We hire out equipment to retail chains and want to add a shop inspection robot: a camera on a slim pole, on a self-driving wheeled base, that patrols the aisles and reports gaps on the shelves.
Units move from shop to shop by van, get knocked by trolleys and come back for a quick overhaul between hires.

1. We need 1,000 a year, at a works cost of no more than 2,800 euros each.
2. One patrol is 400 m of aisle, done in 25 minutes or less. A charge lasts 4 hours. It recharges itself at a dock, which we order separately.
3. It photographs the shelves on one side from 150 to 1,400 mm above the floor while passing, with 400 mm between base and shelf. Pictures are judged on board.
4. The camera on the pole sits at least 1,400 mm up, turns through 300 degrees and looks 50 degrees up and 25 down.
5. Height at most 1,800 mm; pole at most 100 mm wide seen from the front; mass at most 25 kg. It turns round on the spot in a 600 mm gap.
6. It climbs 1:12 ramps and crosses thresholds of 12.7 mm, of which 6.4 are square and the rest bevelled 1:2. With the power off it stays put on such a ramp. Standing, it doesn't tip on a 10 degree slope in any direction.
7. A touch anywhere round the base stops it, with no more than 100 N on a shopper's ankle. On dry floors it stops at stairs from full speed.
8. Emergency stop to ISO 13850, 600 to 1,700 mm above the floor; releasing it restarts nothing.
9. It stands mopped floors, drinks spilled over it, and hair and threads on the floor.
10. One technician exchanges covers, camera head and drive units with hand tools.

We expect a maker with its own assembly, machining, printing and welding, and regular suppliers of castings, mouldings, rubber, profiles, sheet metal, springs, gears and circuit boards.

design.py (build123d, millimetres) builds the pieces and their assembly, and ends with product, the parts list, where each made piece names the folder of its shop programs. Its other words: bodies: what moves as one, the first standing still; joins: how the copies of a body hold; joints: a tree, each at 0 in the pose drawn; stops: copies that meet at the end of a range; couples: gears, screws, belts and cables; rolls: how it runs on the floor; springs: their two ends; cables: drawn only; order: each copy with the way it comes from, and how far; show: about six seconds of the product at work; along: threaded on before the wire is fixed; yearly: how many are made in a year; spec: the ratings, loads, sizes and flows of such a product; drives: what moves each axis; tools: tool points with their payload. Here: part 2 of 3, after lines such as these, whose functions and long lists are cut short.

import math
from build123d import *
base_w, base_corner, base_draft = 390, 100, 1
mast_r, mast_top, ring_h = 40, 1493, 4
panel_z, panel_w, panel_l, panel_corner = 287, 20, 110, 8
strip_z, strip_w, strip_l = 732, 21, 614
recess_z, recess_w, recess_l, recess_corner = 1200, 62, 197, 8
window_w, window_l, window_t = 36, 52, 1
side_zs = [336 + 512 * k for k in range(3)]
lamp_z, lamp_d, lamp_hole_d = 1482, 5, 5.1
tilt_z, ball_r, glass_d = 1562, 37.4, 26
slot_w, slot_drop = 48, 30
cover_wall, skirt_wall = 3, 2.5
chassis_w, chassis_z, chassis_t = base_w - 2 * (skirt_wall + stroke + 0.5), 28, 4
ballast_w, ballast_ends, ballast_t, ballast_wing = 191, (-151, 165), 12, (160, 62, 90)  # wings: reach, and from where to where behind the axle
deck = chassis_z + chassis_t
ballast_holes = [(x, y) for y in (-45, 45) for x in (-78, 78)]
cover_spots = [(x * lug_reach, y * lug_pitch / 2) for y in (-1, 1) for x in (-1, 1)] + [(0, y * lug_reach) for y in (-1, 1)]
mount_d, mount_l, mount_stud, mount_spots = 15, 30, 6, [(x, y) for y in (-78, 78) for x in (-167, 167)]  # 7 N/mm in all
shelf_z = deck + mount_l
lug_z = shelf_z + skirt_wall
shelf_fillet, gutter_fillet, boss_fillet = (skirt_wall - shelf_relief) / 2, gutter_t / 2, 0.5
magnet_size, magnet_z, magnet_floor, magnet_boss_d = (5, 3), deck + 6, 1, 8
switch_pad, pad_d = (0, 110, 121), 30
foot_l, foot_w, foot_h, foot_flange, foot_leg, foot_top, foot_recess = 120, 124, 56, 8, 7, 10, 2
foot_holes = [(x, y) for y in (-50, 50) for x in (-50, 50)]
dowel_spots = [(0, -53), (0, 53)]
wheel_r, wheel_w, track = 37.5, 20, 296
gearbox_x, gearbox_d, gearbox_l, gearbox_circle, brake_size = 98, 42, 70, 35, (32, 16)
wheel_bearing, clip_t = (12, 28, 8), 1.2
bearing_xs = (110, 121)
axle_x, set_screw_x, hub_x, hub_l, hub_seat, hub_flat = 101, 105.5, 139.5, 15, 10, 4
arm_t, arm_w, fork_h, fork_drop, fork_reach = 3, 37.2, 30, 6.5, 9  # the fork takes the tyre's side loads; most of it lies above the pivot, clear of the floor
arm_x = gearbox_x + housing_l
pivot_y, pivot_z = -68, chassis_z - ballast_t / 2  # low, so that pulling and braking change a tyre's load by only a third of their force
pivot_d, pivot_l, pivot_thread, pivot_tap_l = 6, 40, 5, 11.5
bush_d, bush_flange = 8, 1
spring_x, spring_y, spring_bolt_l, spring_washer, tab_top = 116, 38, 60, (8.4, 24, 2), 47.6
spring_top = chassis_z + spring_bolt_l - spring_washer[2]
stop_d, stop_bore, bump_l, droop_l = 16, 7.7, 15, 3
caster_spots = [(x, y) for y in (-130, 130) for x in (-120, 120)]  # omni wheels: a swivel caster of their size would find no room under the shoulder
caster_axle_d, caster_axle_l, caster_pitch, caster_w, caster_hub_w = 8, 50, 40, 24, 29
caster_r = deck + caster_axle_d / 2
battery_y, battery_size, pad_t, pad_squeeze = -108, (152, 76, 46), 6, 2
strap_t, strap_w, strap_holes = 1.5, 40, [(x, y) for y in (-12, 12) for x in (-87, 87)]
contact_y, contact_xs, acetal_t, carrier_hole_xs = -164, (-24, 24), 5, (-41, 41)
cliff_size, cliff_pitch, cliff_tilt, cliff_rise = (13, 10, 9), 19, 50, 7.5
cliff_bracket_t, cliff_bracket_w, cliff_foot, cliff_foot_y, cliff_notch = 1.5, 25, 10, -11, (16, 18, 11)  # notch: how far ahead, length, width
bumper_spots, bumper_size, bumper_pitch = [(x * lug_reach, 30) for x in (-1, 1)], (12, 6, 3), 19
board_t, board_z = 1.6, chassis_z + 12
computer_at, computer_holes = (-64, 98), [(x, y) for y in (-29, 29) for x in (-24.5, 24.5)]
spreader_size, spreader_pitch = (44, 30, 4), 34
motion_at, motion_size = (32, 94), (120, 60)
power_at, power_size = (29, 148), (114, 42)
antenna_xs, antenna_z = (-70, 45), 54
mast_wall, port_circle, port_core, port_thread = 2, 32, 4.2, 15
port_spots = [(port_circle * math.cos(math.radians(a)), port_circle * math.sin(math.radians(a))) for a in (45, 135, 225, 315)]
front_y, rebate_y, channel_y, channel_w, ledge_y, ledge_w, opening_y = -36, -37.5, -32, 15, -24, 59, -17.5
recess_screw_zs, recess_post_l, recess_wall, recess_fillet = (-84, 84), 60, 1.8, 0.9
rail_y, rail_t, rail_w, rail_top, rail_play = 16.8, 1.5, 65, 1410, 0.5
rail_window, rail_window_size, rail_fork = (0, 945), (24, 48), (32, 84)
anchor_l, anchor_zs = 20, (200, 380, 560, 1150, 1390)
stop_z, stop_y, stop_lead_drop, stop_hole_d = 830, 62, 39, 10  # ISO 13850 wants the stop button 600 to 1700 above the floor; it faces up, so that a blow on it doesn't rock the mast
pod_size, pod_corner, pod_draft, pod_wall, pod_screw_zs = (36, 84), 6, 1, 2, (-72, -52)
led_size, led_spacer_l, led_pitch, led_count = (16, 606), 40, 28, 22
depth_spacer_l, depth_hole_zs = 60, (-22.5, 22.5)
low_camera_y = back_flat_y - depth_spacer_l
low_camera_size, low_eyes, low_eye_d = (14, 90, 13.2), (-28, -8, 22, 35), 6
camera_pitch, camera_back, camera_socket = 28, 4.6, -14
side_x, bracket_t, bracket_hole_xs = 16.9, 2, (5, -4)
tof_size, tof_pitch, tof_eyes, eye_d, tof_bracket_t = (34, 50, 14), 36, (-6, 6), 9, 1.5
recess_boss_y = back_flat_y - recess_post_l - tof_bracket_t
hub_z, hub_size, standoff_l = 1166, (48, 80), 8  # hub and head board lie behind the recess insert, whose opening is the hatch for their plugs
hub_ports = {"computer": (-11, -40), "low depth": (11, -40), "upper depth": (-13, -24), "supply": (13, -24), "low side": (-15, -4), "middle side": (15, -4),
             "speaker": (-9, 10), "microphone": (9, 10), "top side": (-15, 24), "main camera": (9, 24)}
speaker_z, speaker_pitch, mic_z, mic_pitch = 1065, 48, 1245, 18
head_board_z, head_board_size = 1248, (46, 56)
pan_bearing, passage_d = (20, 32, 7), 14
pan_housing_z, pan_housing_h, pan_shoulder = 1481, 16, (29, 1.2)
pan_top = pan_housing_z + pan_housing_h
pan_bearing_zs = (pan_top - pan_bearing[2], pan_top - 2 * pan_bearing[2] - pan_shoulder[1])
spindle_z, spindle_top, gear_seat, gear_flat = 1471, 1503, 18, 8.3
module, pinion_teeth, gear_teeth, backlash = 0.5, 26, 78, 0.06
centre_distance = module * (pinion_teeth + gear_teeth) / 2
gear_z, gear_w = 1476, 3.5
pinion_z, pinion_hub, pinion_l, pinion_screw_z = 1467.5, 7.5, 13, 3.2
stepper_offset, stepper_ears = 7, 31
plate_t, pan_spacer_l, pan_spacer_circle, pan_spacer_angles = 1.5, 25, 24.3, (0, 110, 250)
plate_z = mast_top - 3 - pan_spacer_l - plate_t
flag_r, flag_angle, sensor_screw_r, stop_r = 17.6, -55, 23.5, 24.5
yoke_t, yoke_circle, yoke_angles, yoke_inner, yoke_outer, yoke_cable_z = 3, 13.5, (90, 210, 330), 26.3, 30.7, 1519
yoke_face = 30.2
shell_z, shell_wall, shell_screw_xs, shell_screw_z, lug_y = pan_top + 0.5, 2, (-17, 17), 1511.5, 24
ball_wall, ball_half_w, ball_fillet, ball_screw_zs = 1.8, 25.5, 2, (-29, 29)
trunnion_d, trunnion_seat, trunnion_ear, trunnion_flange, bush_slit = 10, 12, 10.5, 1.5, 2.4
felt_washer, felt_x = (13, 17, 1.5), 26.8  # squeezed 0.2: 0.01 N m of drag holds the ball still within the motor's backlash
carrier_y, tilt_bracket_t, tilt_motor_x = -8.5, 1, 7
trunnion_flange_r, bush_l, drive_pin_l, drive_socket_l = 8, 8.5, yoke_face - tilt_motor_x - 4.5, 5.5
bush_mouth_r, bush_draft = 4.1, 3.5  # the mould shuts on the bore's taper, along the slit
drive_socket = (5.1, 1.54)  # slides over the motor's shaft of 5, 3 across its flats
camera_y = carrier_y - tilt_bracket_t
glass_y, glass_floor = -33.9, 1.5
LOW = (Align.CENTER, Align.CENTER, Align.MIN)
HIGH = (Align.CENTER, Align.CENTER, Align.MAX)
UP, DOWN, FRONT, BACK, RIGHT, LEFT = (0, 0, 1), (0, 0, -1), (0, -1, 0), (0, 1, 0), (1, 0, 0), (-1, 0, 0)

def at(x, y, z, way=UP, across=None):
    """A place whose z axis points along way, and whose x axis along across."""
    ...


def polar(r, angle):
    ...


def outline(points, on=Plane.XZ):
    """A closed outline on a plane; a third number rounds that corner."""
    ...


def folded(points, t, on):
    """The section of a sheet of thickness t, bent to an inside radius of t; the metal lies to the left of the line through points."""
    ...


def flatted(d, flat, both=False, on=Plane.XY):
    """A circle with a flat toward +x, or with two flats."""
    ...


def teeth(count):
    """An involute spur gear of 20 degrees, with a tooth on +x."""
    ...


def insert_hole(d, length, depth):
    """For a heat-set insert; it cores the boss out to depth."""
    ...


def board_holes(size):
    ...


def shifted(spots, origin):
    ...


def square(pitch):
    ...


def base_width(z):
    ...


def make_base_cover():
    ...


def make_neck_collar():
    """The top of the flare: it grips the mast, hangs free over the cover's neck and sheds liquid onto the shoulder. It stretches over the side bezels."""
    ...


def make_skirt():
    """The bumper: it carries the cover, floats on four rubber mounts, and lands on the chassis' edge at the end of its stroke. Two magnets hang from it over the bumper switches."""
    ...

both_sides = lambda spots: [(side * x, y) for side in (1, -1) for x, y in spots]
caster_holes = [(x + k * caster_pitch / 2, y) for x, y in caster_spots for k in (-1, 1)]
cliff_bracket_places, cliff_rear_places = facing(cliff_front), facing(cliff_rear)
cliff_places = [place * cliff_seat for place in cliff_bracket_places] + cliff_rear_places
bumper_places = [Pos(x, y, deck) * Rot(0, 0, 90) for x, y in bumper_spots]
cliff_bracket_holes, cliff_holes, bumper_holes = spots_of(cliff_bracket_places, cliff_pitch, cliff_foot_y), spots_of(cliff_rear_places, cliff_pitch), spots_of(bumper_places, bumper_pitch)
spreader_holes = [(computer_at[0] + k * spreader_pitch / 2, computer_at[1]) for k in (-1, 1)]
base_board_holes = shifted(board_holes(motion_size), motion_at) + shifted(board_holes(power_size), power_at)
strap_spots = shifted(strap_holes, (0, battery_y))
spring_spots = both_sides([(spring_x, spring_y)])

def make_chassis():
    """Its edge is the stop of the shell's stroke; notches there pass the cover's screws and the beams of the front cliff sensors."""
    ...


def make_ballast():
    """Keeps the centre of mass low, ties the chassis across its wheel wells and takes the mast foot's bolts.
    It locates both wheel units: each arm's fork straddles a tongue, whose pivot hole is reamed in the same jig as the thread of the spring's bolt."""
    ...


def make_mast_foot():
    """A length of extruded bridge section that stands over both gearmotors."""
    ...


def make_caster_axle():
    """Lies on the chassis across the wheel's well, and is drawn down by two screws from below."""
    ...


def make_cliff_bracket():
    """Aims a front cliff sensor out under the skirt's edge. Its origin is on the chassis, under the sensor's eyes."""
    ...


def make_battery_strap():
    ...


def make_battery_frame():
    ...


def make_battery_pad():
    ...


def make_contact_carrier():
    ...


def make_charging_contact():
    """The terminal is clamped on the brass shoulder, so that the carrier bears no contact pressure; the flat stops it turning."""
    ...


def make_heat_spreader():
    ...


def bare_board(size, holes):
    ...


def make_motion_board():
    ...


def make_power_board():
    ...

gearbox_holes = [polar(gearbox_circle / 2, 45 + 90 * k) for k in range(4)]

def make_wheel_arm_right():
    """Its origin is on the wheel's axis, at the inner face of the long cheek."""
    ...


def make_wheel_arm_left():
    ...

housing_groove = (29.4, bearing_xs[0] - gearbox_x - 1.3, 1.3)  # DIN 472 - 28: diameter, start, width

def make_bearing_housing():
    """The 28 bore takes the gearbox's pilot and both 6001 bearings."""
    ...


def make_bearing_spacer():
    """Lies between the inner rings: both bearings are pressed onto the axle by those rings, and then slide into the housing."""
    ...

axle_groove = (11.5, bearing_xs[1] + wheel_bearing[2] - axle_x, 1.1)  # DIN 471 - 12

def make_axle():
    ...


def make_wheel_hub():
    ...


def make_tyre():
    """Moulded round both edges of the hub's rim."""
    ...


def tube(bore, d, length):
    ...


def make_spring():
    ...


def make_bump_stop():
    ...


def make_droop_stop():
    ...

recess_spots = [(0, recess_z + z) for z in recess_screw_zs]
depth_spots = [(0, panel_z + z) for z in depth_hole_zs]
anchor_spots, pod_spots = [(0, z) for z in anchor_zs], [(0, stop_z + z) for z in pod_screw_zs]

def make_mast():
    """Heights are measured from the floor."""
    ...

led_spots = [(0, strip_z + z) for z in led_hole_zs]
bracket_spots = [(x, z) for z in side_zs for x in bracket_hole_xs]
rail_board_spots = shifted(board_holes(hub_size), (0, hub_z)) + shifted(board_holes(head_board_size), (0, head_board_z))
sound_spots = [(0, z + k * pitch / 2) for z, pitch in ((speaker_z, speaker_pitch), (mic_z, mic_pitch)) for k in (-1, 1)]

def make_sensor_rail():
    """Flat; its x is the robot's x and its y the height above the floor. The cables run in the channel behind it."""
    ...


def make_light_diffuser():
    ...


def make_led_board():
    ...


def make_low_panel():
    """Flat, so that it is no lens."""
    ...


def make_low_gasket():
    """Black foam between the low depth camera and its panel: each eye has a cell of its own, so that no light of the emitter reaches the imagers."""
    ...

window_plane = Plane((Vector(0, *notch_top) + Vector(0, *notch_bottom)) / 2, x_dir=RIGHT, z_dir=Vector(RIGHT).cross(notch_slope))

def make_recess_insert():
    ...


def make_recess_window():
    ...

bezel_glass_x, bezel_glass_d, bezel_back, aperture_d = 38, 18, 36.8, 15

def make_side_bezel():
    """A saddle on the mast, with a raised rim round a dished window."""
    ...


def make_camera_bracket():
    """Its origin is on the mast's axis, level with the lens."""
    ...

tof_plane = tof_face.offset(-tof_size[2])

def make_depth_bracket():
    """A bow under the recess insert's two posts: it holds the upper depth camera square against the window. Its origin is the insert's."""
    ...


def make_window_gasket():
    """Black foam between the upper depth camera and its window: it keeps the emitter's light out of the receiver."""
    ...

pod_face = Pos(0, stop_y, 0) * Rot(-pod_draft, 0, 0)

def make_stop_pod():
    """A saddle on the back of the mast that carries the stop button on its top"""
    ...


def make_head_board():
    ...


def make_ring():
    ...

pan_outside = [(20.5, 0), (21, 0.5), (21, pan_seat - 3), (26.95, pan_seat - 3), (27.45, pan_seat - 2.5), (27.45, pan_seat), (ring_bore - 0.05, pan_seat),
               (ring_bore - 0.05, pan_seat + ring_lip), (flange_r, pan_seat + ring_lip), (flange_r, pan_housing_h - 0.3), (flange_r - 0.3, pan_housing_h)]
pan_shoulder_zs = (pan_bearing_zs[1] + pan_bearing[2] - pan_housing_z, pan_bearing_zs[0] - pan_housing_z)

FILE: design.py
pan_inside = [(16.4, 0), (15.995, 0.4), (15.995, pan_shoulder_zs[0]), *[(pan_shoulder[0] / 2, z) for z in pan_shoulder_zs], (15.995, pan_shoulder_zs[1]),
              (15.995, pan_housing_h - 0.4), (16.4, pan_housing_h)]
pan_spacer_spots = [polar(pan_spacer_circle, a) for a in pan_spacer_angles]


def make_pan_housing():
    """Its spigot centres between the mast's screw ports; both 6804 bearings are pressed into the 32 M7 bore, against a turned shoulder that touches their outer rings only, and the wave washer preloads their inner rings."""
    with BuildPart() as part:
        revolve(outline(pan_outside + pan_inside[::-1]), Axis.Z)
        for d, spots in ((5.5, port_spots), (3, pan_spacer_spots), (2.98, [(0, stop_r)])):
            with Locations(*spots):
                Hole(d / 2)
    return part.part


spindle_seat, spindle_shoulder, spindle_flange = pan_housing_z - spindle_z, pan_top - spindle_z, spindle_top - spindle_z
pilot_d, spindle_thread = 18, 6.5
spindle_outside = [(gear_seat / 2 - 0.6, 0), (gear_seat / 2, 0.6), (gear_seat / 2, spindle_seat), (9.7, spindle_seat), (9.995, spindle_seat + 0.3), (9.995, spindle_shoulder),
                   (11.7, spindle_shoulder), (11.7, spindle_shoulder + 1), (18, spindle_shoulder + 1), (18, spindle_flange), (pilot_d / 2 - 0.05, spindle_flange),
                   (pilot_d / 2 - 0.05, spindle_flange + 2.2), (pilot_d / 2 - 0.35, spindle_flange + 2.5)]
spindle_inside = [(passage_d / 2 + 0.5, 0), (passage_d / 2, 0.5), (passage_d / 2, spindle_flange + 2), (passage_d / 2 + 0.5, spindle_flange + 2.5)]
yoke_holes = [polar(yoke_circle, a) for a in yoke_angles]


def make_spindle():
    with BuildPart() as part:
        revolve(outline(spindle_outside + spindle_inside[::-1]), Axis.Z)
        with Locations((gear_flat + 2, 0, 0)):
            Box(4, gear_seat, spindle_seat, align=LOW, mode=Mode.SUBTRACT)
        with Locations(*yoke_holes):
            Hole(1.5)
    return part.part


def make_pan_gear():
    """With the flag for the home sensor under it."""
    with BuildPart() as part:
        extrude(teeth(gear_teeth), gear_w)
        Cylinder(11.8, pan_housing_z - gear_z, align=LOW)
        with BuildSketch():
            with Locations(Rot(0, 0, flag_angle) * Pos(flag_r, 0)):
                Rectangle(1.4, 4)
        extrude(amount=-6, taper=1)
        extrude(flatted(gear_seat + 0.15, gear_flat + 0.08), pan_housing_z - gear_z, mode=Mode.SUBTRACT)
    return part.part


pinion_hub_d, pinion_bore = 11, 5.02


def make_pinion():
    with BuildPart() as part:
        Cylinder(pinion_hub_d / 2, pinion_hub, align=LOW)
        extrude(Plane.XY.offset(pinion_hub) * teeth(pinion_teeth), pinion_l - pinion_hub)
        Hole(pinion_bore / 2)
        with Locations(at(0, 0, pinion_screw_z, RIGHT)):
            Cylinder(1.5, pinion_hub_d, align=LOW, mode=Mode.SUBTRACT)
    return part.part


pan_ear_spots = [(stepper_offset - centre_distance, k * stepper_ears / 2) for k in (-1, 1)]
sensor_spot = polar(sensor_screw_r, flag_angle)


def make_motor_plate():
    """The stepper floats in its holes, so that the mesh can be set before its nuts are tightened."""
    with BuildPart() as part:
        with BuildSketch():
            Circle(27.4)
            with Locations((-centre_distance / 2, 0)):
                SlotCenterToCenter(centre_distance, 16)
            for d, spots in ((20, [(0, 0)]), (10, [(-centre_distance, 0)]), (3.4, pan_spacer_spots), (2.9, pan_ear_spots), (2.4, [sensor_spot])):
                with Locations(*spots):
                    Circle(d / 2, mode=Mode.SUBTRACT)
        extrude(amount=plate_t)
    return part.part


# ======== Head; the origin of the yoke, the shells and the ball is where the pan and tilt axes cross

yoke_z = spindle_top - tilt_z
shell_screw_rise = shell_screw_z - tilt_z
sleeve_d, sleeve_l = 5, 2 * (lug_y - 3)
yoke_r, lug_hole_d, arm_holes = 34, 3.2, [(trunnion_seat, 0), (1.3, trunnion_ear), (10, yoke_cable_z - tilt_z)]  # the plugs of the ball's leads, 8 x 3.2, pass the large holes


def yoke_blank():
    """As moulded, without the cross holes."""
    floor, top = yoke_z + yoke_t, trunnion_ear + 4.5
    with BuildPart() as arm:
        extrude(outline([(-12, floor - 1), (12, floor - 1), (10, 2, 12), (4, top, 3), (-4, top, 3), (-10, 2, 12)], Plane.YZ), yoke_outer + 1)
        extrude(outline([(yoke_inner, floor - 1), (yoke_outer, floor - 1), (yoke_face, 0), (yoke_face - 0.14, top), (yoke_inner + 0.64, top)]), 15, both=True, mode=Mode.INTERSECT)
    with BuildPart() as part:
        with Locations((0, 0, yoke_z)):
            Cylinder(yoke_r, yoke_t, align=LOW)
        with PolarLocations(0, 2):
            add(arm.part)
        with BuildSketch(Plane.XY.offset(floor)):
            with Locations(*[(x, k * (lug_y - 1.5)) for x in shell_screw_xs for k in (-1, 1)]):
                Rectangle(9, 3)
        extrude(amount=shell_screw_rise - floor + 4, taper=0.5)
        with BuildSketch(Plane.XY.offset(floor)):  # cradles that keep the two sleeves in line with the lugs' holes
            with Locations(*[(x, k * lug_y / 2) for x in shell_screw_xs for k in (-1, 1)]):
                Rectangle(9, 2)
        extrude(amount=shell_screw_rise - floor + 2.5, taper=0.5)
        with BuildSketch(Plane.XZ):
            with Locations(*[(x, shell_screw_rise + 2) for x in shell_screw_xs]):
                SlotCenterToCenter(4, sleeve_d + 0.05, rotation=90)
        extrude(amount=lug_y / 2 + 2, both=True, mode=Mode.SUBTRACT)
        with Locations((0, -stop_r, yoke_z)):  # meets the pin in the pan housing just past either end of the range
            Box(3, 5, 3, align=HIGH)
        with BuildSketch(Plane.XY.offset(yoke_z)):  # turned over each of the pan housing's screws, it lets head and drive come off as one
            with Locations((0, port_circle + 3)):
                SlotCenterToCenter(6, 10, rotation=90)
        extrude(amount=yoke_t, mode=Mode.SUBTRACT)
        for d, spots in ((pilot_d, [(0, 0)]), (3.4, yoke_holes)):
            with Locations(*spots):
                Hole(d / 2)
    return part.part


def make_yoke():
    with BuildPart() as part:
        add(yoke_blank())
        with Locations(*[at(x, 0, shell_screw_rise, BACK) for x in shell_screw_xs]):
            Hole(lug_hole_d / 2)
        for d, z in arm_holes:
            with Locations(at(0, 0, z, RIGHT)):
                Hole(d / 2)
    return part.part


def dome(r, bottom, chamfer_rise=0.0):
    """A cylinder that ends in a half sphere."""
    with BuildPart() as part:
        with BuildSketch(Plane.XZ):
            with BuildLine():
                RadiusArc((0, r), (r, 0), r)
                Polyline((r, 0), (r, bottom), (0, bottom + chamfer_rise), (0, r))
            make_face()
        revolve(axis=Axis.Z)
    return part.part


shell_bottom, lap = shell_z - tilt_z, 1.5


def shell_blank():
    with BuildPart() as part:
        add(dome(mast_r, shell_bottom, 6))
        add(dome(mast_r - shell_wall, shell_bottom - 1), mode=Mode.SUBTRACT)
    return part.part


def shell_lap(r, depth):
    """The inner half of the wall, on both cheeks, from the seam backward."""
    with BuildPart() as part:
        add(dome(r, shell_bottom - 1))
        with Locations(*both_sides([(slot_w / 2 + 11, 0)])):
            Box(20, depth, 4 * mast_r, align=(Align.CENTER, Align.MIN, Align.CENTER), mode=Mode.INTERSECT)
    return part.part


def make_head_front():
    with BuildPart() as bosses:
        with Locations(*[at(x, -lug_y, shell_screw_rise, FRONT) for x in shell_screw_xs]):
            Cone(3.8, 4.05, 14, align=LOW)
        add(dome(mast_r - 1, shell_bottom), mode=Mode.INTERSECT)
    with BuildPart() as part:
        add(shell_blank())
        split(bisect_by=Plane.XZ, keep=Keep.TOP)
        add(shell_blank() & shell_lap(mast_r - 1.05, lap))
        add(bosses.part)
        with BuildSketch(Plane.XZ):
            with Locations((0, mast_r - slot_drop + 10)):
                SlotOverall(2 * mast_r + 20 - 0.8, slot_w - 0.8, rotation=90)
        extrude(amount=mast_r + 1, taper=-1, mode=Mode.SUBTRACT)
        with Locations(*[at(x, -lug_y, shell_screw_rise, FRONT) for x in shell_screw_xs]):
            add(insert_hole(3, 6, 9.4), mode=Mode.SUBTRACT)
    return part.part


def make_head_rear():
    with BuildPart() as bosses:
        with Locations(*[at(x, lug_y, shell_screw_rise, BACK) for x in shell_screw_xs]):
            Cone(4.6, 4.85, 14, align=LOW)
        add(dome(mast_r - 1, shell_bottom), mode=Mode.INTERSECT)
    with BuildPart() as part:
        add(shell_blank())
        split(bisect_by=Plane.XZ, keep=Keep.BOTTOM)
        add(shell_lap(mast_r - 0.95, lap + 0.1), mode=Mode.SUBTRACT)
        add(bosses.part)
        with Locations(*[at(x, lug_y, shell_screw_rise, BACK) for x in shell_screw_xs]):  # two sunk screws at the back
            Cylinder(1.7, 2, align=LOW, mode=Mode.SUBTRACT)
            with Locations((0, 0, 2)):
                Cone(3, 3.25, 14, align=LOW, mode=Mode.SUBTRACT)
    return part.part


def ball_half(way, inset=0.0):
    """Half a ball with flat cheeks, on that side of its seam; with an inset it is the room inside, rounded where it meets the cheeks."""
    w = ball_half_w - inset
    with BuildPart() as part:
        Sphere(ball_r - inset, rotation=(0, 90, 0))
        extrude(outline([(-w, 0), (w, 0), (w - 0.4, way * mast_r), (0.4 - w, way * mast_r)], Plane.XY), mast_r, both=True, mode=Mode.INTERSECT)
        if inset:
            fillet(part.edges().filter_by(lambda e: abs(e.center().X) > w - 1 and abs(e.center().Y) > 1), ball_fillet)
    return part.part


def ball_front_room():
    with BuildPart() as part:
        add(ball_half(-1, ball_wall))
        with Locations(at(0, glass_y + glass_floor, 0, FRONT)):
            Cylinder(20, 5, align=LOW, mode=Mode.SUBTRACT)
        with Locations(*[at(x, camera_y - camera_back, z, FRONT) for x, z in square(camera_pitch)], *[at(0, 0, z, FRONT) for z in ball_screw_zs]):
            Cone(2, 2.3, 26, align=LOW, mode=Mode.SUBTRACT)
        fillet(part.edges(Select.LAST).filter_by(GeomType.BSPLINE), boss_fillet)
    return part.part


def make_ball_front():
    with BuildPart() as part:
        add(ball_half(-1))
        add(ball_front_room(), mode=Mode.SUBTRACT)
        with Locations(at(0, glass_y, 0, FRONT)):
            Cylinder(glass_d / 2 + 0.1, 5, align=LOW, mode=Mode.SUBTRACT)
            Cylinder(aperture_d / 2, 6, mode=Mode.SUBTRACT)
        with Locations(*[at(x, camera_y - camera_back, z, FRONT) for x, z in square(camera_pitch)], *[at(0, 0, z, FRONT) for z in ball_screw_zs]):
            Cone(0.95, 0.85, 9, align=LOW, mode=Mode.SUBTRACT)
        with Locations(at(0, 0, 0, RIGHT)):
            Hole(trunnion_d / 2 + 0.1)
    return part.part


def ball_rear_room():
    with BuildPart() as part:
        add(ball_half(1, ball_wall))
        with Locations(*[at(0, 0, z, BACK) for z in ball_screw_zs]):
            Cone(3.5, 3.75, 26, align=LOW, mode=Mode.SUBTRACT)
        fillet(part.edges(Select.LAST).filter_by(GeomType.BSPLINE), boss_fillet)
    return part.part


def make_ball_rear():
    with BuildPart() as part:
        add(ball_half(1))
        with BuildSketch(Plane.XZ):  # the homing stop: it meets the rear shell just past the lower end of the tilt
            with Locations((10, -31)):
                Rectangle(2, 10)
        extrude(amount=-20.5, taper=0.7)
        add(ball_rear_room(), mode=Mode.SUBTRACT)
        with Locations(*[at(0, 0, z, BACK) for z in ball_screw_zs]):
            Cylinder(1.2, 2, align=LOW, mode=Mode.SUBTRACT)
            with Locations((0, 0, 2)):
                Cone(2.25, 2.5, 26, align=LOW, mode=Mode.SUBTRACT)
        with Locations(at(0, 0, 0, RIGHT)):
            Hole(trunnion_d / 2 + 0.1)
    return part.part


def make_tilt_bracket():
    """Lies behind the camera and carries the tilt motor on a folded wing."""
    t, x, ear = tilt_bracket_t, tilt_motor_x, stepper_ears / 2
    with BuildPart() as part:
        with BuildSketch(Plane.XZ.offset(-carrier_y)) as plate:
            Polygon((-17, -17), (17, -17), (17, -9.5), (x - 3, -9.5), (x - 3, 9.5), (17, 9.5), (17, 17), (-17, 17), align=None)
            fillet(plate.vertices().filter_by(lambda v: abs(v.Y) > 12), 2)
            with Locations((-17, 0)):  # for the camera's plug
                RectangleRounded(16, 14, 3, mode=Mode.SUBTRACT)
            with Locations(*square(camera_pitch)):
                Circle(1.2, mode=Mode.SUBTRACT)
        extrude(amount=t)
        extrude(folded([(x - 4, camera_y), (x + t, camera_y), (x + t, stepper_offset)], t, Plane.XY), 8, both=True)
        with BuildSketch(Plane.YZ.offset(x)):
            with Locations((stepper_offset + 0.5, 0)):
                RectangleRounded(7, 2 * ear + 6, 2)
        extrude(amount=t)
        with BuildSketch(Plane.YZ.offset(x)):
            Circle(4.6)
            with Locations((stepper_offset, -ear), (stepper_offset, ear)):
                Circle(1.2)
        extrude(amount=t, mode=Mode.SUBTRACT)
    return part.part


def trunnion(length):
    """An eared flange at z = 0, a seat for the yoke, and a journal for the ball."""
    step = yoke_face - ball_half_w - 0.15
    with BuildPart() as part:
        with BuildSketch():
            Circle(trunnion_flange_r)
            with Locations((trunnion_ear / 2, 0)):
                SlotCenterToCenter(trunnion_ear, 6.4)
            with Locations((trunnion_ear, 0)):
                Circle(0.95, mode=Mode.SUBTRACT)
        extrude(amount=-trunnion_flange)
        revolve(outline([(0, 0), (trunnion_seat / 2 - 0.08, 0), (trunnion_seat / 2 - 0.13, step), (trunnion_d / 2, step), (trunnion_d / 2 - 0.015 * (length - step), length - 0.4),
                         (trunnion_d / 2 - 0.4 - 0.015 * (length - step), length), (0, length)]), Axis.Z)
    return part.part


def bush_bore():
    with BuildPart() as part:
        revolve(outline([(0, -trunnion_flange), (5, -trunnion_flange), (bush_mouth_r, 0), (bush_mouth_r - bush_l * math.tan(math.radians(bush_draft)), bush_l), (0, bush_l)]), Axis.Z)
    return part.part


def make_trunnion_bush():
    """Slit on its unloaded lower side, so that the ball's leads are laid in with their plugs on."""
    with BuildPart() as part:
        add(trunnion(bush_l))
        add(bush_bore(), mode=Mode.SUBTRACT)
        with BuildSketch(Plane.XY.offset(-trunnion_flange)):
            Rectangle(trunnion_flange_r + 1, bush_slit, align=(Align.MAX, Align.CENTER))
        extrude(amount=trunnion_flange + bush_l, taper=-1, mode=Mode.SUBTRACT)
    return part.part


def make_drive_pin():
    """Slides over the flats of the tilt motor's shaft, which show through its hollow, so that the motor turns itself and the ball. The friction washers hold the ball within the play."""
    hollow = drive_pin_l - drive_socket_l
    with BuildPart() as part:
        add(trunnion(drive_pin_l))
        revolve(outline([(0, -trunnion_flange), (3.5, -trunnion_flange), (3.2, hollow), (0, hollow)]), Axis.Z, mode=Mode.SUBTRACT)
        extrude(flatted(*drive_socket, both=True), drive_pin_l, mode=Mode.SUBTRACT)
        chamfer(part.faces().sort_by(Axis.Z)[-1].inner_wires()[0].edges(), 0.8)
    return part.part


# ======== Bought parts

HEADS = {  # diameter and height of the head, by standard and thread
    "ISO4762": {2: (3.8, 2), 2.5: (4.5, 2.5), 3: (5.5, 3), 4: (7, 4), 5: (8.5, 5), 6: (10, 6)},
    "ISO7380": {2.5: (4.7, 1.5), 3: (5.7, 1.65), 4: (7.6, 2.2), 5: (9.5, 2.75)},
    "ISO7045": {2: (4, 1.6)},
    "TAPPING": {1.7: (3.2, 1.4), 2.2: (4.2, 1.8)}}
PITCH = {2: 0.4, 2.5: 0.45, 3: 0.5, 4: 0.7, 5: 0.8, 6: 1, 16: 1, 18: 1}

# Screws, set screws and plain nuts that run in metal are set with thread-locking compound
SCREWS = {
    "Ballast screw": ("ISO4762", 6, 12), "Foot bolt": ("ISO4762", 6, 20), "Mast screw": ("ISO4762", 5, 20), "Pan screw": ("ISO4762", 5, 16),
    "Gearbox screw": ("ISO4762", 4, 45), "Wheel screw": ("ISO7380", 5, 10),
    "Caster screw": ("ISO7380", 4, 12), "Cliff bracket screw": ("ISO4762", 2, 6), "Depth screw": ("ISO7380", 3, 8), "Strap screw": ("ISO7380", 4, 12), "Skirt screw": ("ISO7380", 4, 6),
    "Cover screw": ("ISO7380", 4, 12), "Carrier screw": ("ISO7380", 3, 8), "Spreader screw": ("ISO7380", 3, 8), "Cliff screw": ("ISO4762", 2, 6),
    "Switch screw": ("ISO4762", 2, 6), "Board screw": ("ISO7380", 3, 8), "Computer screw": ("ISO7380", 2.5, 6), "Rail screw": ("ISO7380", 3, 5),
    "Rail board screw": ("ISO7380", 3, 8), "Camera screw": ("ISO7045", 2, 8), "Recess screw": ("ISO7380", 4, 10), "Anchor screw": ("ISO7380", 3, 8), "Pod screw": ("ISO4762", 3, 12),
    "Plate screw": ("ISO7380", 3, 8),
    "Pan stepper screw": ("ISO7380", 2.5, 6), "Sensor screw": ("ISO7045", 2, 6), "Yoke screw": ("ISO7380", 3, 8), "Shell screw": ("ISO4762", 3, 55),
    "Tilt stepper screw": ("ISO7045", 2, 4), "Lens screw": ("TAPPING", 2.2, 13), "Ball screw": ("TAPPING", 2.2, 9.5), "Trunnion screw": ("TAPPING", 1.7, 5)}


def make_screw(standard, d, length):
    across, high = HEADS[standard][d]
    with BuildPart() as part:
        Cylinder(across / 2, high, align=LOW)
        fillet(part.edges().sort_by(Axis.Z)[-1], high * (0.1 if standard == "ISO4762" else 0.75))
        Cylinder(d / 2, length, align=HIGH)
        with BuildSketch(Plane.XY.offset(high)):
            RegularPolygon(0.35 * d, 6)
        extrude(amount=-high / 2, mode=Mode.SUBTRACT)
    return part.part


def make_set_screw(d, length):
    with BuildPart() as part:
        Cylinder(d / 2, length, align=HIGH)
    return part.part


def make_nut(d, across, high):
    with BuildPart() as part:
        with BuildSketch():
            RegularPolygon(across / 2, 6, major_radius=False)
            Circle(d / 2, mode=Mode.SUBTRACT)
        extrude(amount=high)
    return part.part


def make_clinch_nut(d, shank, across, high):
    with BuildPart() as part:
        revolve(outline([(d / 2, -0.9), (shank / 2, -0.9), (shank / 2, 0), (across / 2, 0), (across / 2, high), (d / 2, high)]), Axis.Z)
    return part.part


def make_pin(d, length):
    with BuildPart() as part:
        Cylinder(d / 2, length, align=LOW)
        chamfer(part.edges().filter_by(GeomType.CIRCLE), d / 10)
    return part.part


def make_insert(d, length):
    with BuildPart() as part:
        Cylinder(d / 2 + 0.5, length, align=HIGH)
        Hole(d / 2)
    return part.part


def make_spacer(d, across, length, stud=6):
    """Hexagonal, with a stud below z = 0 and a tapped hole at the top."""
    with BuildPart() as part:
        with BuildSketch():
            RegularPolygon(across / 2, 6, major_radius=False)
        extrude(amount=length)
        Cylinder(d / 2, stud, align=HIGH)
        with Locations((0, 0, length)):
            Hole(d / 2, 8)
    return part.part


SHOULDERS = {6: (10, 4.5, 5, 9.5), 8: (13, 5.5, 6, 11)}  # ISO 7379, by shoulder: diameter and height of the head, thread and its length


def make_shoulder_bolt(d, length):
    across, high, thread_d, thread_l = SHOULDERS[d]
    with BuildPart() as part:
        revolve(outline([(0, high), (across / 2 - 0.5, high), (across / 2, high - 0.5), (across / 2, 0), (d / 2 - 0.01, 0), (d / 2 - 0.01, -length), (thread_d / 2, -length),
                         (thread_d / 2, -length - thread_l), (0, -length - thread_l)]), Axis.Z)
        with BuildSketch(Plane.XY.offset(high)):
            RegularPolygon(d / 4, 6, major_radius=False)
        extrude(amount=-0.6 * high, mode=Mode.SUBTRACT)
    return part.part


def make_pivot_bush():
    bore, flange = pivot_d / 2 + 0.03, bush_d / 2 + 2
    with BuildPart() as part:
        revolve(outline([(bore, bush_flange), (flange, bush_flange), (flange, 0), (bush_d / 2, 0), (bush_d / 2, -arm_t), (bore, -arm_t)]), Axis.Z)
    return part.part


def make_circlip(bore, d, t):
    with BuildPart() as part:
        with BuildSketch():
            Circle(d / 2)
            Circle(bore / 2, mode=Mode.SUBTRACT)
            Rectangle(d, 3, align=(Align.MAX, Align.CENTER), mode=Mode.SUBTRACT)
        extrude(amount=t)
    return part.part


def make_gearmotor():
    """Gearbox, motor, encoder and brake behind the face at z = 0; a 28 pilot, and four M4 on a 35 circle."""
    r = gearbox_d / 2
    with BuildPart() as part:
        revolve(outline([(4.05, -8), (4.05, 2), (13.98, 2), (13.98, 0), (r, 0), (r, -39), (r - 1, -39), (r - 1, -41), (r, -41), (r, -62), (r - 3, -62),
                         (r - 3, -gearbox_l), (brake_size[0] / 2, -gearbox_l), (brake_size[0] / 2, -gearbox_l - brake_size[1]), (0, -gearbox_l - brake_size[1]), (0, -8)]), Axis.Z)
        with Locations(*gearbox_holes):
            Hole(2, 11)
        with Locations((r - 1, 0, -gearbox_l)):  # socket for the phases, the Hall sensors, the encoder and the brake
            Box(10, 18, 8, align=LOW)
    return part.part


def make_gearmotor_shaft():
    with BuildPart() as part:
        with Locations((0, 0, -7.95)):
            Cylinder(4, 12, align=LOW)
        extrude(flatted(8, 3), 20)
    return part.part


def make_stepper():
    """A geared can stepper: the face is z = 0, the shaft on the z axis, the can toward +x."""
    with BuildPart() as part:
        with Locations((stepper_offset, 0)):
            Cylinder(12, 19, align=HIGH)
            with Locations((11, 0, 0)):
                Box(9, 14, 16, align=HIGH)
        with BuildSketch():
            with Locations((stepper_offset, 0)):
                SlotCenterToCenter(stepper_ears, 6, rotation=90)
                with GridLocations(0, stepper_ears, 1, 2):
                    Circle(1.4, mode=Mode.SUBTRACT)
        extrude(amount=-0.8)
        Cylinder(4.5, 1.5, align=LOW)
        with Locations((0, 0, 1.5)):
            Hole(2.55, 6)
    return part.part


def make_stepper_shaft():
    with BuildPart() as part:
        with Locations((0, 0, -4.45)):
            Cylinder(2.5, 8.45, align=LOW)
        extrude(flatted(5, 1.5, both=True), 10)
    return part.part


def make_caster_sleeve():
    """The omni wheel's inner rings and the tube between them."""
    bore, end = caster_axle_d / 2 + 0.02, caster_hub_w / 2
    half = [(bore, end), (7, end), (7, end - 1.3), (6, end - 1.3)]
    with BuildPart() as part:
        revolve(outline(half + [(r, -z) for r, z in half[::-1]]), Axis.Z)
    return part.part


def make_caster_wheel():
    edge, end, root = caster_w / 2, caster_hub_w / 2 - 1.5, caster_r - 12
    with BuildPart() as part:
        revolve(outline([(6.05, -end), (12, -end), (12, 2 - edge), (root + 1, 2 - edge), (root + 1, edge - 2), (12, edge - 2), (12, end), (6.05, end)]), Axis.Z)
        for row in (-1, 1):
            revolve(outline([(root, row * 0.5), (caster_r, row * 0.5, 5), (caster_r, row * edge, 5), (root, row * edge)]), Axis.Z)
            with Locations((0, 0, row * edge / 2)):
                with PolarLocations(caster_r, 8, start_angle=11.25 * row):
                    Box(6, 6, edge, mode=Mode.SUBTRACT)
    return part.part


def make_rubber_mount():
    with BuildPart() as part:
        Cylinder(mount_d / 2, mount_l, align=LOW)
        Cylinder(2, mount_stud, align=HIGH)
        with Locations((0, 0, mount_l)):
            Hole(2, 5)
    return part.part


def make_battery():
    with BuildPart() as part:
        with BuildSketch():
            RectangleRounded(*battery_size[:2], 6)
        extrude(amount=battery_size[2])
        fillet(part.edges().group_by(Axis.Z)[-1], 3)
    return part.part


def make_ring_terminal():
    with BuildPart() as part:
        with BuildSketch():
            Circle(4.5)
            Rectangle(4, 8, align=(Align.CENTER, Align.MIN))
            Circle(2.15, mode=Mode.SUBTRACT)
        extrude(amount=0.8)
        with Locations((0, 7.5)):
            Cylinder(1.7, 7, align=LOW)
    return part.part


def eared_box(size, pitch, ear_t, hole):
    """A small unit on z = 0, with an ear at each end of its x axis."""
    with BuildPart() as part:
        with BuildSketch():
            SlotCenterToCenter(pitch, 2 * hole + 0.6)
            with GridLocations(pitch, 0, 2, 1):
                Circle(hole / 2, mode=Mode.SUBTRACT)
        extrude(amount=ear_t)
        Box(*size, align=LOW)
    return part.part


def make_cliff_sensor():
    with BuildPart() as part:
        add(eared_box(cliff_size, cliff_pitch, 2, 2.3))
        with GridLocations(4, 0, 2, 1):
            Cylinder(1.5, 2, align=HIGH)
    return part.part


def make_bumper_switch():
    """A Hall sensor that looks up at a magnet in the skirt; nothing touches it, so the shell's whole stroke is free."""
    return eared_box(bumper_size, bumper_pitch, 2, 2.3)


def make_computer():
    """Its processor faces down; USB and network sockets are at the +y end, the pin header for supply and serial link on the +x side."""
    with BuildPart() as part:
        with BuildSketch():
            with Locations((0, 10)):
                RectangleRounded(56, 85, 3)
            with Locations(*computer_holes):
                Circle(1.35, mode=Mode.SUBTRACT)
        extrude(amount=board_t)
        Box(20, 20, 2.2, align=HIGH)
        with Locations((0, 0, board_t)):
            with Locations((-18, 45), (0, 45), (18, 45)):
                Box(14.5, 19, 15, align=LOW)
            with Locations((24.5, 8)):
                Box(5, 26, 8.5, align=LOW)
            with Locations((-14, -18)):  # wireless module
                Box(16, 12, 2.5, align=LOW)
    return part.part


def make_slab(*size):
    with BuildPart() as part:
        Box(*size, align=LOW)
    return part.part


def make_button(head, poles=1):
    """A panel switch for a 16 hole; the panel's face is z = 0."""
    with BuildPart() as part:
        revolve(outline([*head, (8, 0), (8, -12), (7, -12), (7, -26), (0, -26)]), Axis.Z)
        with GridLocations(6, 6, 2, poles):
            with Locations((0, 0, -26)):
                Box(0.6, 2.8, 5, align=HIGH)
    return part.part


def make_camera(reach):
    """A 32 board on four spacers, with an M12 lens; z = 0 is the foot of the spacers."""
    with BuildPart() as part:
        with Locations(*square(camera_pitch)):
            Cylinder(1.9, camera_back - board_t, align=LOW)
        with BuildSketch(Plane.XY.offset(camera_back - board_t)):
            RectangleRounded(32, 32, 2)
        extrude(amount=board_t)
        with Locations(*square(camera_pitch)):
            Hole(1.15)
        with Locations((0, 0, camera_back)):
            Box(16, 16, 6, align=LOW)
        revolve(outline([(0, camera_back), (6, camera_back), (6, reach - 4), (7, reach - 4), (7, reach), (5, reach), (3, reach - 1), (0, reach - 0.5)]), Axis.Z)
        with Locations((camera_socket, 0, camera_back - board_t)):  # socket
            Box(4, 9, 2.8, align=HIGH)
    return part.part


def make_depth_camera(size, hole_pitch, eyes, d):
    """Its back is z = 0, with two M3 holes along y."""
    with BuildPart() as part:
        with BuildSketch():
            RectangleRounded(*size[:2], 6)
        extrude(amount=size[2])
        with GridLocations(0, hole_pitch, 1, 2):
            Cylinder(1.5, 7, align=LOW, mode=Mode.SUBTRACT)
        with Locations(*[(0, y, size[2]) for y in eyes]):
            Hole(d / 2, 0.6)
    return part.part


def make_grommet():
    """It lines the window of the rail, which lies on z = 0."""
    width, length = rail_window_size
    with BuildPart() as part:
        for z, t, grow in ((-1, 1, 1.5), (0, rail_t, 0), (rail_t, 1, 1.5)):
            with BuildSketch(Plane.XY.offset(z)):
                RectangleRounded(width + 2 * grow, length + 2 * grow, 8 + grow)
                RectangleRounded(width - 2, length - 2, 7, mode=Mode.SUBTRACT)
            extrude(amount=t)
    return part.part

def make_hub():
    """Three USB-C sockets, two of them at its lower edge; a JST XH socket for 12 V; six 1.25 mm four-way sockets for USB 2 modules."""
    sockets = {"computer": (9, 7.4, 3.2), "low depth": (9, 7.4, 3.2), "upper depth": (9, 3.2, 6.5), "supply": (7.5, 5.8, 6.5)}
    with BuildPart() as part:
        add(bare_board(hub_size, board_holes(hub_size)))
        for port, (x, y) in hub_ports.items():
            size = sockets.get(port, (7, 3.5, 4.5))
            with Locations((x, max(y, (size[1] - hub_size[1]) / 2), board_t)):
                Box(*size, align=LOW)
        with Locations((0, -10, board_t)):
            Box(10, 10, 1, align=LOW)
    return part.part


def make_speaker():
    with BuildPart() as part:
        add(eared_box((40, 26, 14), speaker_pitch, 2, 3.2))
        with Locations((0, 0, 14)):
            CounterSinkHole(4, 11, 2.5, 150)
    return part.part


def make_microphone():
    with BuildPart() as part:
        add(eared_box((11, 14, 4), mic_pitch, 2, 3.2))
        Cylinder(5, 17.5, align=LOW)
    return part.part


def make_home_sensor():
    """A slotted light barrier; the flag passes along y."""
    with BuildPart() as part:
        Box(6.6, 5, 9, align=LOW)
        with Locations((0, 0, 4)):
            Box(3, 6, 6, align=LOW, mode=Mode.SUBTRACT)
        with BuildSketch():
            with Locations((sensor_screw_r - flag_r, 0)):
                with Locations((-1.5, 0)):
                    SlotCenterToCenter(3.5, 5)
                Circle(1.1, mode=Mode.SUBTRACT)
        extrude(amount=2)
    return part.part


def make_status_lamp():
    """Set in from inside the mast, up to its flange."""
    with BuildPart() as part:
        Cylinder(lamp_d / 2, mast_r + front_y, align=LOW)
        with Locations((0, 0, mast_r + front_y)):
            Cylinder(2.9, 1, align=LOW)
    return part.part


def make_disc(d, t):
    with BuildPart() as part:
        Cylinder(d / 2, t, align=LOW)
    return part.part


# ======== Where the pieces lie

SIDES = (1, -1)
side_camera_reach, main_camera_reach = 19.5, 23.8
rail_back, led_y, hub_y = rail_y + rail_t, rail_y - led_spacer_l, rail_y + rail_t - standoff_l
lens_centre = Pos(0, 0, tilt_z)
pan_stepper_place = Pos(-centre_distance, 0, plate_z)
pinion_place = Pos(-centre_distance, 0, 0) * Rot(0, 0, 180 + 180 / pinion_teeth)
tilt_stepper_place = at(tilt_motor_x, 0, tilt_z, RIGHT, BACK)
tof_place = Pos(0, 0, recess_z) * tof_plane.location
stop_place = Pos(0, 0, stop_z) * pod_face
low_camera_place = at(0, low_camera_y, panel_z, FRONT)
antenna_y = base_width(antenna_z) / 2 - skirt_wall


def on_axle(x):
    """For the right and the left wheel: z points outward, x up."""
    return [at(side * x, 0, wheel_r, (side, 0, 0)) for side in SIDES]


def on_pivot(x):
    return [at(side * x, pivot_y, pivot_z, (side, 0, 0)) for side in SIDES]


def level(spots, z, way=UP):
    return [at(x, y, z, way) for x, y in spots]


def upright(spots, y, way=FRONT):
    return [at(x, y, z, way) for x, z in spots]


def each(places, *offsets):
    return [place * offset for place in places for offset in offsets]


contact_spots = [(x, contact_y) for x in contact_xs]
shell_spots = [(x, shell_screw_z) for x in shell_screw_xs]
side_camera_places = [at(side_x, 0, z, RIGHT, BACK) for z in side_zs]
trunnion_places = [at(side * yoke_face, 0, tilt_z, (-side, 0, 0)) for side in SIDES]

if __name__ == "__main__":
    screw = {name: make_screw(*size) for name, size in SCREWS.items()}

    def copies(piece, places):
        return [place * piece for place in places]

    assembly = Compound(children=[
        Pos(0, 0, chassis_z) * make_chassis(),  # Chassis-1
        Pos(0, 0, chassis_z - ballast_t) * make_ballast(),  # Ballast-1
        *copies(screw["Ballast screw"], level(ballast_holes, deck)),  # Ballast screw
        Location() * make_base_cover(),  # Base cover-1
        *copies(make_insert(4, 8), level(cover_spots, lug_z, DOWN)),  # Cover insert
        *copies(screw["Cover screw"], level(cover_spots, shelf_z, DOWN)),  # Cover screw
        Location() * make_neck_collar(),  # Neck collar-1
        Location() * make_skirt(),  # Skirt-1
        *copies(make_rubber_mount(), level(mount_spots, deck)),  # Rubber mount
        *copies(screw["Skirt screw"], level(mount_spots, lug_z)),  # Skirt screw
        *copies(make_disc(*magnet_size), level(bumper_spots, magnet_z)),  # Bumper magnet
        *copies(make_slab(40, 12, 0.8), [Pos(x, antenna_y, antenna_z) * Rot(90 + base_draft, 0, 0) for x in antenna_xs]),  # Antenna
        stop_place * make_button([(0, 19), (11, 18), (14, 16), (14, 12), (6, 10), (6, 6), (10.5, 6), (10.5, 0)], poles=2),  # Stop button-1
        Pos(switch_pad) * make_button([(0, 2.5), (6, 2.5), (6, 1.8), (8.5, 1.8), (9.5, 0)]),  # Main switch-1
        *copies(make_nut(16, 19, 3), [stop_place * at(0, 0, -pod_wall, DOWN), Pos(switch_pad) * at(0, 0, -cover_wall, DOWN)]),  # Panel nut

        *copies(make_shoulder_bolt(pivot_d, pivot_l), on_pivot(ballast_w / 2 + pivot_l)),  # Pivot bolt
        Pos(arm_x, 0, wheel_r) * make_wheel_arm_right(),  # Wheel arm right-1
        Pos(-arm_x, 0, wheel_r) * make_wheel_arm_left(),  # Wheel arm left-1
        *copies(make_pivot_bush(), each(on_pivot(arm_x + arm_t), Location(), at(0, 0, -arm_w, DOWN))),  # Pivot bush
        *copies(make_bearing_housing(), on_axle(gearbox_x)),  # Bearing housing
        *copies(tube(17.7, *wheel_bearing[1:]), each(on_axle(0), *[Pos(0, 0, x) for x in bearing_xs])),  # Wheel bearing outer
        *copies(tube(wheel_bearing[0], 17.1, wheel_bearing[2]), each(on_axle(0), *[Pos(0, 0, x) for x in bearing_xs])),  # Wheel bearing inner
        *copies(make_bearing_spacer(), on_axle(bearing_xs[0] + wheel_bearing[2])),  # Bearing spacer
        *copies(make_circlip(24, housing_groove[0], clip_t), on_axle(bearing_xs[0] - clip_t)),  # Housing circlip
        *copies(make_axle(), on_axle(axle_x)),  # Axle
        *copies(make_circlip(axle_groove[0], 15.2, 1), on_axle(axle_x + axle_groove[1])),  # Axle circlip
        *copies(make_gearmotor(), on_axle(gearbox_x)),  # Gearmotor
        *copies(make_gearmotor_shaft(), on_axle(gearbox_x)),  # Gearmotor shaft
        *copies(make_set_screw(4, 5), each(on_axle(set_screw_x), at(8, 0, 0, RIGHT))),  # Axle set screw
        *copies(screw["Gearbox screw"], each(on_axle(arm_x + arm_t), *[Pos(*hole) for hole in gearbox_holes])),  # Gearbox screw
        *copies(make_wheel_hub(), on_axle(hub_x)),  # Wheel hub
        *copies(make_tyre(), on_axle(hub_x)),  # Tyre
        *copies(tube(5.3, 15, 1.2), on_axle(hub_x + hub_l)),  # Wheel washer
        *copies(screw["Wheel screw"], on_axle(hub_x + hub_l + 1.2)),  # Wheel screw
        *copies(make_droop_stop(), level(spring_spots, chassis_z)),  # Droop stop
        *copies(make_spring(), level(spring_spots, tab_top)),  # Spring
        *copies(make_bump_stop(), level(spring_spots, spring_top - bump_l)),  # Bump stop
        *copies(tube(*spring_washer), level(spring_spots, spring_top)),  # Spring washer
        *copies(make_shoulder_bolt(8, spring_bolt_l), level(spring_spots, chassis_z + spring_bolt_l)),  # Spring bolt

        *copies(make_caster_axle(), level(shifted(caster_spots, (-caster_axle_l / 2, 0)), caster_r, RIGHT)),  # Caster axle
        *copies(make_caster_sleeve(), level(caster_spots, caster_r, RIGHT)),  # Caster sleeve
        *copies(make_caster_wheel(), level(caster_spots, caster_r, RIGHT)),  # Caster wheel
        *copies(screw["Caster screw"], level(caster_holes, chassis_z, DOWN)),  # Caster screw

        Pos(0, battery_y, deck) * make_battery(),  # Battery-1
        Pos(0, battery_y, deck + battery_size[2]) * make_battery_pad(),  # Battery pad-1
        Pos(0, battery_y, deck) * make_battery_frame(),  # Battery frame-1
        Pos(0, battery_y, deck + acetal_t) * make_battery_strap(),  # Battery strap-1
        *copies(screw["Strap screw"], level(strap_spots, deck + acetal_t + strap_t)),  # Strap screw
        Pos(0, contact_y, chassis_z - acetal_t) * make_contact_carrier(),  # Contact carrier-1
        *copies(make_charging_contact(), level(contact_spots, chassis_z - acetal_t)),  # Charging contact
        *copies(make_ring_terminal(), level(contact_spots, chassis_z)),  # Ring terminal
        *copies(tube(4.3, 9, 0.5), level(contact_spots, chassis_z + 0.8)),  # Contact washer
        *copies(make_nut(4, 7, 5), level(contact_spots, chassis_z + 1.3)),  # Contact nut
        *copies(screw["Carrier screw"], level([(x, contact_y) for x in carrier_hole_xs], chassis_z - acetal_t, DOWN)),  # Carrier screw
        *copies(make_cliff_sensor(), cliff_places),  # Cliff sensor
        *copies(screw["Cliff screw"], each(cliff_places, *[Pos(k * cliff_pitch / 2, 0, 2) for k in (-1, 1)])),  # Cliff screw
        *copies(make_cliff_bracket(), cliff_bracket_places),  # Cliff bracket
        *copies(screw["Cliff bracket screw"], level(cliff_bracket_holes, deck + cliff_bracket_t)),  # Cliff bracket screw
        *copies(make_bumper_switch(), bumper_places),  # Bumper switch
        *copies(screw["Switch screw"], level(bumper_holes, deck + 2)),  # Switch screw
        *copies(tube(3, 4.2, board_z - chassis_z), level(base_board_holes, chassis_z)),  # Board standoff
        Pos(*motion_at, board_z) * make_motion_board(),  # Motion board-1
        Pos(*power_at, board_z) * make_power_board(),  # Power board-1
        *copies(screw["Board screw"], level(base_board_holes, board_z + board_t)),  # Board screw
        *copies(tube(2.5, 4.2, board_z - chassis_z), level(shifted(computer_holes, computer_at), chassis_z)),  # Computer standoff
        Pos(*computer_at, deck) * make_heat_spreader(),  # Heat spreader-1
        *copies(screw["Spreader screw"], level(spreader_holes, deck + spreader_size[2])),  # Spreader screw
        Pos(*computer_at, deck + spreader_size[2]) * make_slab(20, 20, 2.5),  # Thermal pad-1
        Pos(*computer_at, board_z) * make_computer(),  # Computer-1
        *copies(screw["Computer screw"], level(shifted(computer_holes, computer_at), board_z + board_t)),  # Computer screw

        Pos(0, 0, deck) * make_mast_foot(),  # Mast foot-1
        *copies(make_pin(5, 12), level(dowel_spots, chassis_z + 0.3)),  # Foot dowel
        *copies(screw["Foot bolt"], level(foot_holes, deck + foot_flange)),  # Foot bolt
        Location() * make_mast(),  # Mast-1
        *copies(screw["Mast screw"], level(port_spots, deck + foot_h - foot_top, DOWN)),  # Mast screw
        at(0, rail_back, 0, FRONT) * make_sensor_rail(),  # Sensor rail-1
        *copies(make_clinch_nut(3, 4.2, 6.3, 1.5), upright(led_spots + bracket_spots, rail_back, BACK) + upright(sound_spots, rail_y)),  # Clinch nut
        *copies(tube(3, 4.2, anchor_l), upright(anchor_spots + pod_spots, rail_y, BACK)),  # Rail anchor
        *copies(screw["Anchor screw"], upright(anchor_spots, mast_r, BACK)),  # Anchor screw
        Pos(0, 0, stop_z) * make_stop_pod(),  # Stop pod-1
        *copies(screw["Pod screw"], upright(pod_spots, mast_r + pod_wall, BACK)),  # Pod screw
        *copies(make_grommet(), upright([rail_window], rail_back)),  # Grommet
        Pos(0, 0, strip_z) * make_light_diffuser(),  # Light diffuser-1
        *copies(make_spacer(3, 5.5, led_spacer_l), upright(led_spots, rail_y)),  # LED spacer
        at(0, led_y, strip_z, FRONT) * make_led_board(),  # LED board-1
        at(0, rebate_y, panel_z, FRONT) * make_low_panel(),  # Low panel-1
        low_camera_place * make_depth_camera(low_camera_size, 2 * depth_hole_zs[1], low_eyes, low_eye_d),  # Low depth camera-1
        low_camera_place * Pos(0, 0, low_camera_size[2]) * make_low_gasket(),  # Low gasket-1
        *copies(screw["Depth screw"], upright(depth_spots, mast_r, BACK)),  # Depth screw
        *copies(make_spacer(3, 5.5, depth_spacer_l), upright(depth_spots, low_camera_y, BACK)),  # Depth spacer
        Pos(0, 0, recess_z) * make_depth_bracket(),  # Depth bracket-1
        tof_place * make_depth_camera(tof_size, tof_pitch, tof_eyes, eye_d),  # Upper depth camera-1
        tof_place * Pos(0, 0, tof_size[2]) * make_window_gasket(),  # Window gasket-1
        Pos(0, 0, recess_z) * make_recess_insert(),  # Recess insert-1
        Pos(0, 0, recess_z) * window_plane.offset(0.2 - window_t).location * make_recess_window(),  # Recess window-1
        *copies(make_insert(4, 8), upright(recess_spots, recess_boss_y, BACK)),  # Recess nut
        *copies(make_spacer(4, 7, recess_post_l), upright(recess_spots, recess_boss_y + tof_bracket_t, BACK)),  # Recess post
        *copies(screw["Recess screw"], upright(recess_spots, mast_r, BACK)),  # Recess screw
        *copies(make_camera_bracket(), [Pos(0, 0, z) for z in side_zs]),  # Camera bracket
        *copies(make_camera(side_camera_reach), side_camera_places),  # Side camera
        *copies(screw["Camera screw"], each(side_camera_places, *[Pos(*hole, camera_back) for hole in square(camera_pitch)])),  # Camera screw
        *copies(make_side_bezel(), [Pos(0, 0, z) for z in side_zs]),  # Side bezel
        *copies(make_disc(bezel_glass_d, 1), [at(bezel_glass_x, 0, z, RIGHT) for z in side_zs]),  # Side glass
        *copies(tube(3, 4.2, standoff_l), upright(rail_board_spots, rail_back)),  # Rail standoff
        at(0, hub_y, hub_z, FRONT) * make_hub(),  # USB hub-1
        at(0, hub_y, head_board_z, FRONT) * make_head_board(),  # Head board-1
        *copies(screw["Rail board screw"], upright(rail_board_spots, hub_y - board_t) + upright(led_spots, led_y - board_t)),  # Rail board screw
        at(0, rail_back, speaker_z, BACK, UP) * make_speaker(),  # Speaker-1
        at(0, rail_back, mic_z, BACK, UP) * make_microphone(),  # Microphone-1
        *copies(screw["Rail screw"], upright(bracket_spots, rail_y - bracket_t)
                + upright(sound_spots, rail_back + 2, BACK)
                + each([tof_place], *[at(0, k * tof_pitch / 2, -tof_bracket_t, DOWN) for k in (-1, 1)])),  # Rail screw
        at(0, -mast_r, lamp_z, BACK) * make_status_lamp(),  # Status lamp-1

        Pos(0, 0, mast_top) * make_ring(),  # Ring-1
        Pos(0, 0, pan_housing_z) * make_pan_housing(),  # Pan housing-1
        *copies(screw["Pan screw"], level(port_spots, pan_top)),  # Pan screw
        Pos(0, stop_r, pan_top - 5) * make_pin(3, 10),  # Stop pin-1
        *copies(tube(24.3, *pan_bearing[1:]), [Pos(0, 0, z) for z in pan_bearing_zs]),  # Pan bearing outer
        *copies(tube(pan_bearing[0], 23.8, pan_bearing[2]), [Pos(0, 0, z) for z in pan_bearing_zs]),  # Pan bearing inner
        Pos(0, 0, spindle_z) * make_spindle(),  # Spindle-1
        Pos(0, 0, pan_housing_z) * tube(20.2, 23.8, pan_bearing_zs[1] - pan_housing_z),  # Wave washer-1
        Pos(0, 0, gear_z) * make_pan_gear(),  # Pan gear-1
        at(0, 0, gear_z, DOWN) * make_nut(gear_seat, 24, 4),  # Spindle nut-1
        *copies(make_spacer(3, 5.5, pan_spacer_l), level(pan_spacer_spots, plate_z + plate_t + pan_spacer_l, DOWN)),  # Pan spacer
        Pos(0, 0, plate_z) * make_motor_plate(),  # Motor plate-1
        *copies(screw["Plate screw"], level(pan_spacer_spots, plate_z, DOWN)),  # Plate screw
        pan_stepper_place * make_stepper(),  # Pan stepper-1
        Pos(0, 0, plate_z) * pinion_place * make_stepper_shaft(),  # Pan stepper shaft-1
        *copies(screw["Pan stepper screw"], level(pan_ear_spots, plate_z - 0.8, DOWN)),  # Pan stepper screw
        *copies(make_nut(2.5, 5, 2), level(pan_ear_spots, plate_z + plate_t)),  # Pan stepper nut
        Pos(0, 0, pinion_z) * pinion_place * make_pinion(),  # Pinion-1
        pinion_place * at(pinion_hub_d / 2, 0, pinion_z + pinion_screw_z, RIGHT) * make_set_screw(3, 4),  # Pinion set screw-1
        Rot(0, 0, flag_angle) * Pos(flag_r, 0, plate_z + plate_t) * make_home_sensor(),  # Home sensor-1
        Pos(*sensor_spot, plate_z + plate_t + 2) * screw["Sensor screw"],  # Sensor screw-1
        at(*sensor_spot, plate_z, DOWN) * make_nut(2, 4, 1.6),  # Sensor nut-1

        lens_centre * make_yoke(),  # Yoke-1
        *copies(screw["Yoke screw"], level(yoke_holes, spindle_top + yoke_t)),  # Yoke screw
        lens_centre * make_head_front(),  # Head front-1
        lens_centre * make_head_rear(),  # Head rear-1
        *copies(tube(3.2, sleeve_d, sleeve_l), upright(shell_spots, sleeve_l / 2)),  # Shell sleeve
        *copies(make_insert(3, 6), upright(shell_spots, -lug_y, BACK)),  # Shell insert
        *copies(screw["Shell screw"], upright(shell_spots, lug_y + 2, BACK)),  # Shell screw
        trunnion_places[0] * make_drive_pin(),  # Drive pin-1
        trunnion_places[1] * make_trunnion_bush(),  # Trunnion bush-1
        *copies(tube(*felt_washer), each(trunnion_places, Pos(0, 0, yoke_face - felt_x))),  # Friction washer
        *copies(screw["Trunnion screw"], each(trunnion_places, at(trunnion_ear, 0, -trunnion_flange, DOWN))),  # Trunnion screw
        lens_centre * make_ball_front(),  # Ball front-1
        lens_centre * make_ball_rear(),  # Ball rear-1
        *copies(screw["Ball screw"], upright([(0, tilt_z + z) for z in ball_screw_zs], 2, BACK)),  # Ball screw
        at(0, glass_y, tilt_z, FRONT) * make_disc(glass_d, 1),  # Lens glass-1
        at(0, camera_y, tilt_z, FRONT) * make_camera(main_camera_reach),  # Main camera-1
        lens_centre * make_tilt_bracket(),  # Tilt bracket-1
        *copies(screw["Lens screw"], upright(shifted(square(camera_pitch), (0, tilt_z)), carrier_y, BACK)),  # Lens screw
        tilt_stepper_place * make_stepper(),  # Tilt stepper-1
        at(tilt_motor_x, 0, tilt_z, RIGHT) * make_stepper_shaft(),  # Tilt stepper shaft-1
        *copies(screw["Tilt stepper screw"], each([tilt_stepper_place], *[at(stepper_offset, k * stepper_ears / 2, -0.8, DOWN) for k in (-1, 1)])),  # Tilt stepper screw
        *copies(make_nut(2, 4, 1.6), each([tilt_stepper_place], *[Pos(stepper_offset, k * stepper_ears / 2, tilt_bracket_t) for k in (-1, 1)])),  # Tilt stepper nut
    ])


# ======== The product

def made(material, finish, **more):
    return {"material": material, "finish": finish, **more}


def bought(name, finish, grams, *threads, **more):
    return {"bought": name, "finish": finish, "grams": grams, **({"threads": list(threads)} if threads else {}), **more}


def thread(male, d, z0, z1, x=0, y=0):
    return {"male": male, "d": d, "pitch": PITCH[d], "from": [x, y, z0], "to": [x, y, z1]}


def spacer(d, length, grams):
    return bought(f"hex spacer M{d} x {length}, male-female", "brass", grams, thread(True, d, 0, -6), thread(False, d, length, length - 8), material="brass C360")


def shoulder_bolt(d, length, grams):
    thread_d, thread_l = SHOULDERS[d][2:]
    return bought(f"shoulder screw ISO 7379 {d} x {length} M{thread_d}", "blackened steel", grams, thread(True, thread_d, -length, -length - thread_l), material="alloy steel 42CrMo4")


BLACK, GLOSS, SMOKED, ZINC = "#1d1d1f plastic", "#0b0b0d plastic", "#3a3a3d plastic", "zinc steel"
STEEL, SHEET, ALLOY, EXTRUDED = "mild steel S235", "steel DC01", "aluminium 6061-T6", "aluminium 6063-T6"
GEARMOTOR = "brushless gear motor 24 V 30 W, 42 mm planetary 30:1, with Hall sensors, encoder and spring-applied brake 0.02 N m"
STEPPER, CASTER = "geared stepper motor 24BYJ48 5 V 2 W, 32:1, 0.03 N m at 520 half steps/s", "omni wheel 72 x 24, two rows of polyurethane rollers, ball bearings, 8 bore, 20 kg"

MADE = {
    "Chassis": made(STEEL, ZINC), "Ballast": made(STEEL, ZINC), "Base cover": made("PC-ABS", BLACK), "Skirt": made("PC-ABS", BLACK),
    "Cliff bracket": made(SHEET, ZINC), "Wheel arm right": made(STEEL, ZINC), "Wheel arm left": made(STEEL, ZINC),
    "Bearing housing": made(ALLOY, "aluminium"), "Bearing spacer": made(ALLOY, "aluminium"), "Axle": made("free-cutting steel 11SMnPb30", "blackened steel"),
    "Wheel hub": made("PA6-GF30", "dark grey plastic"), "Tyre": made("TPU", "black rubber"), "Spring": made("spring steel", "steel"),
    "Droop stop": made("rubber NR", "black rubber"), "Bump stop": made("rubber NR", "black rubber"), "Caster axle": made("free-cutting steel 11SMnPb30", "blackened steel"),
    "Battery pad": made("foam", "dark grey plastic"), "Battery strap": made(SHEET, ZINC), "Contact carrier": made("acetal (POM)", "black plastic"),
    "Battery frame": made("acetal (POM)", "black plastic"), "Charging contact": made("brass C360", "nickel"), "Motion board": made("FR4", "green plastic"), "Power board": made("FR4", "green plastic"),
    "Heat spreader": made(ALLOY, "aluminium"), "Mast foot": made(EXTRUDED, "aluminium"), "Mast": made(EXTRUDED, "#19191b paint"),
    "Sensor rail": made("aluminium 5052-H32", "aluminium"), "Light diffuser": made("PC", "#4f93f2 plastic"), "LED board": made("FR4", "white plastic"),
    "Low panel": made("acrylic", SMOKED), "Depth bracket": made(SHEET, ZINC), "Recess insert": made("PC-ABS", BLACK), "Recess window": made("acrylic", GLOSS),
    "Camera bracket": made(SHEET, ZINC), "Side bezel": made("PC-ABS", BLACK), "Head board": made("FR4", "green plastic"),
    "Ring": made(ALLOY, "aluminium"), "Pan housing": made(ALLOY, "aluminium"), "Spindle": made(ALLOY, "aluminium", threads=[thread(True, gear_seat, 0, spindle_thread)]), "Pan gear": made("acetal (POM)", "white plastic"),
    "Motor plate": made(SHEET, ZINC), "Pinion": made("brass C360", "brass"), "Yoke": made("PA6-GF30", "dark grey plastic"),
    "Head front": made("PC-ABS", BLACK), "Head rear": made("PC-ABS", BLACK), "Drive pin": made("acetal (POM)", "white plastic"),
    "Trunnion bush": made("acetal (POM)", "white plastic"), "Ball front": made("PC", GLOSS), "Ball rear": made("PC", GLOSS), "Tilt bracket": made(SHEET, ZINC),
    "Neck collar": made("rubber EPDM", "black rubber"), "Stop pod": made("PC-ABS", "yellow plastic"), "Window gasket": made("foam", "black plastic"), "Low gasket": made("foam", "black plastic")}
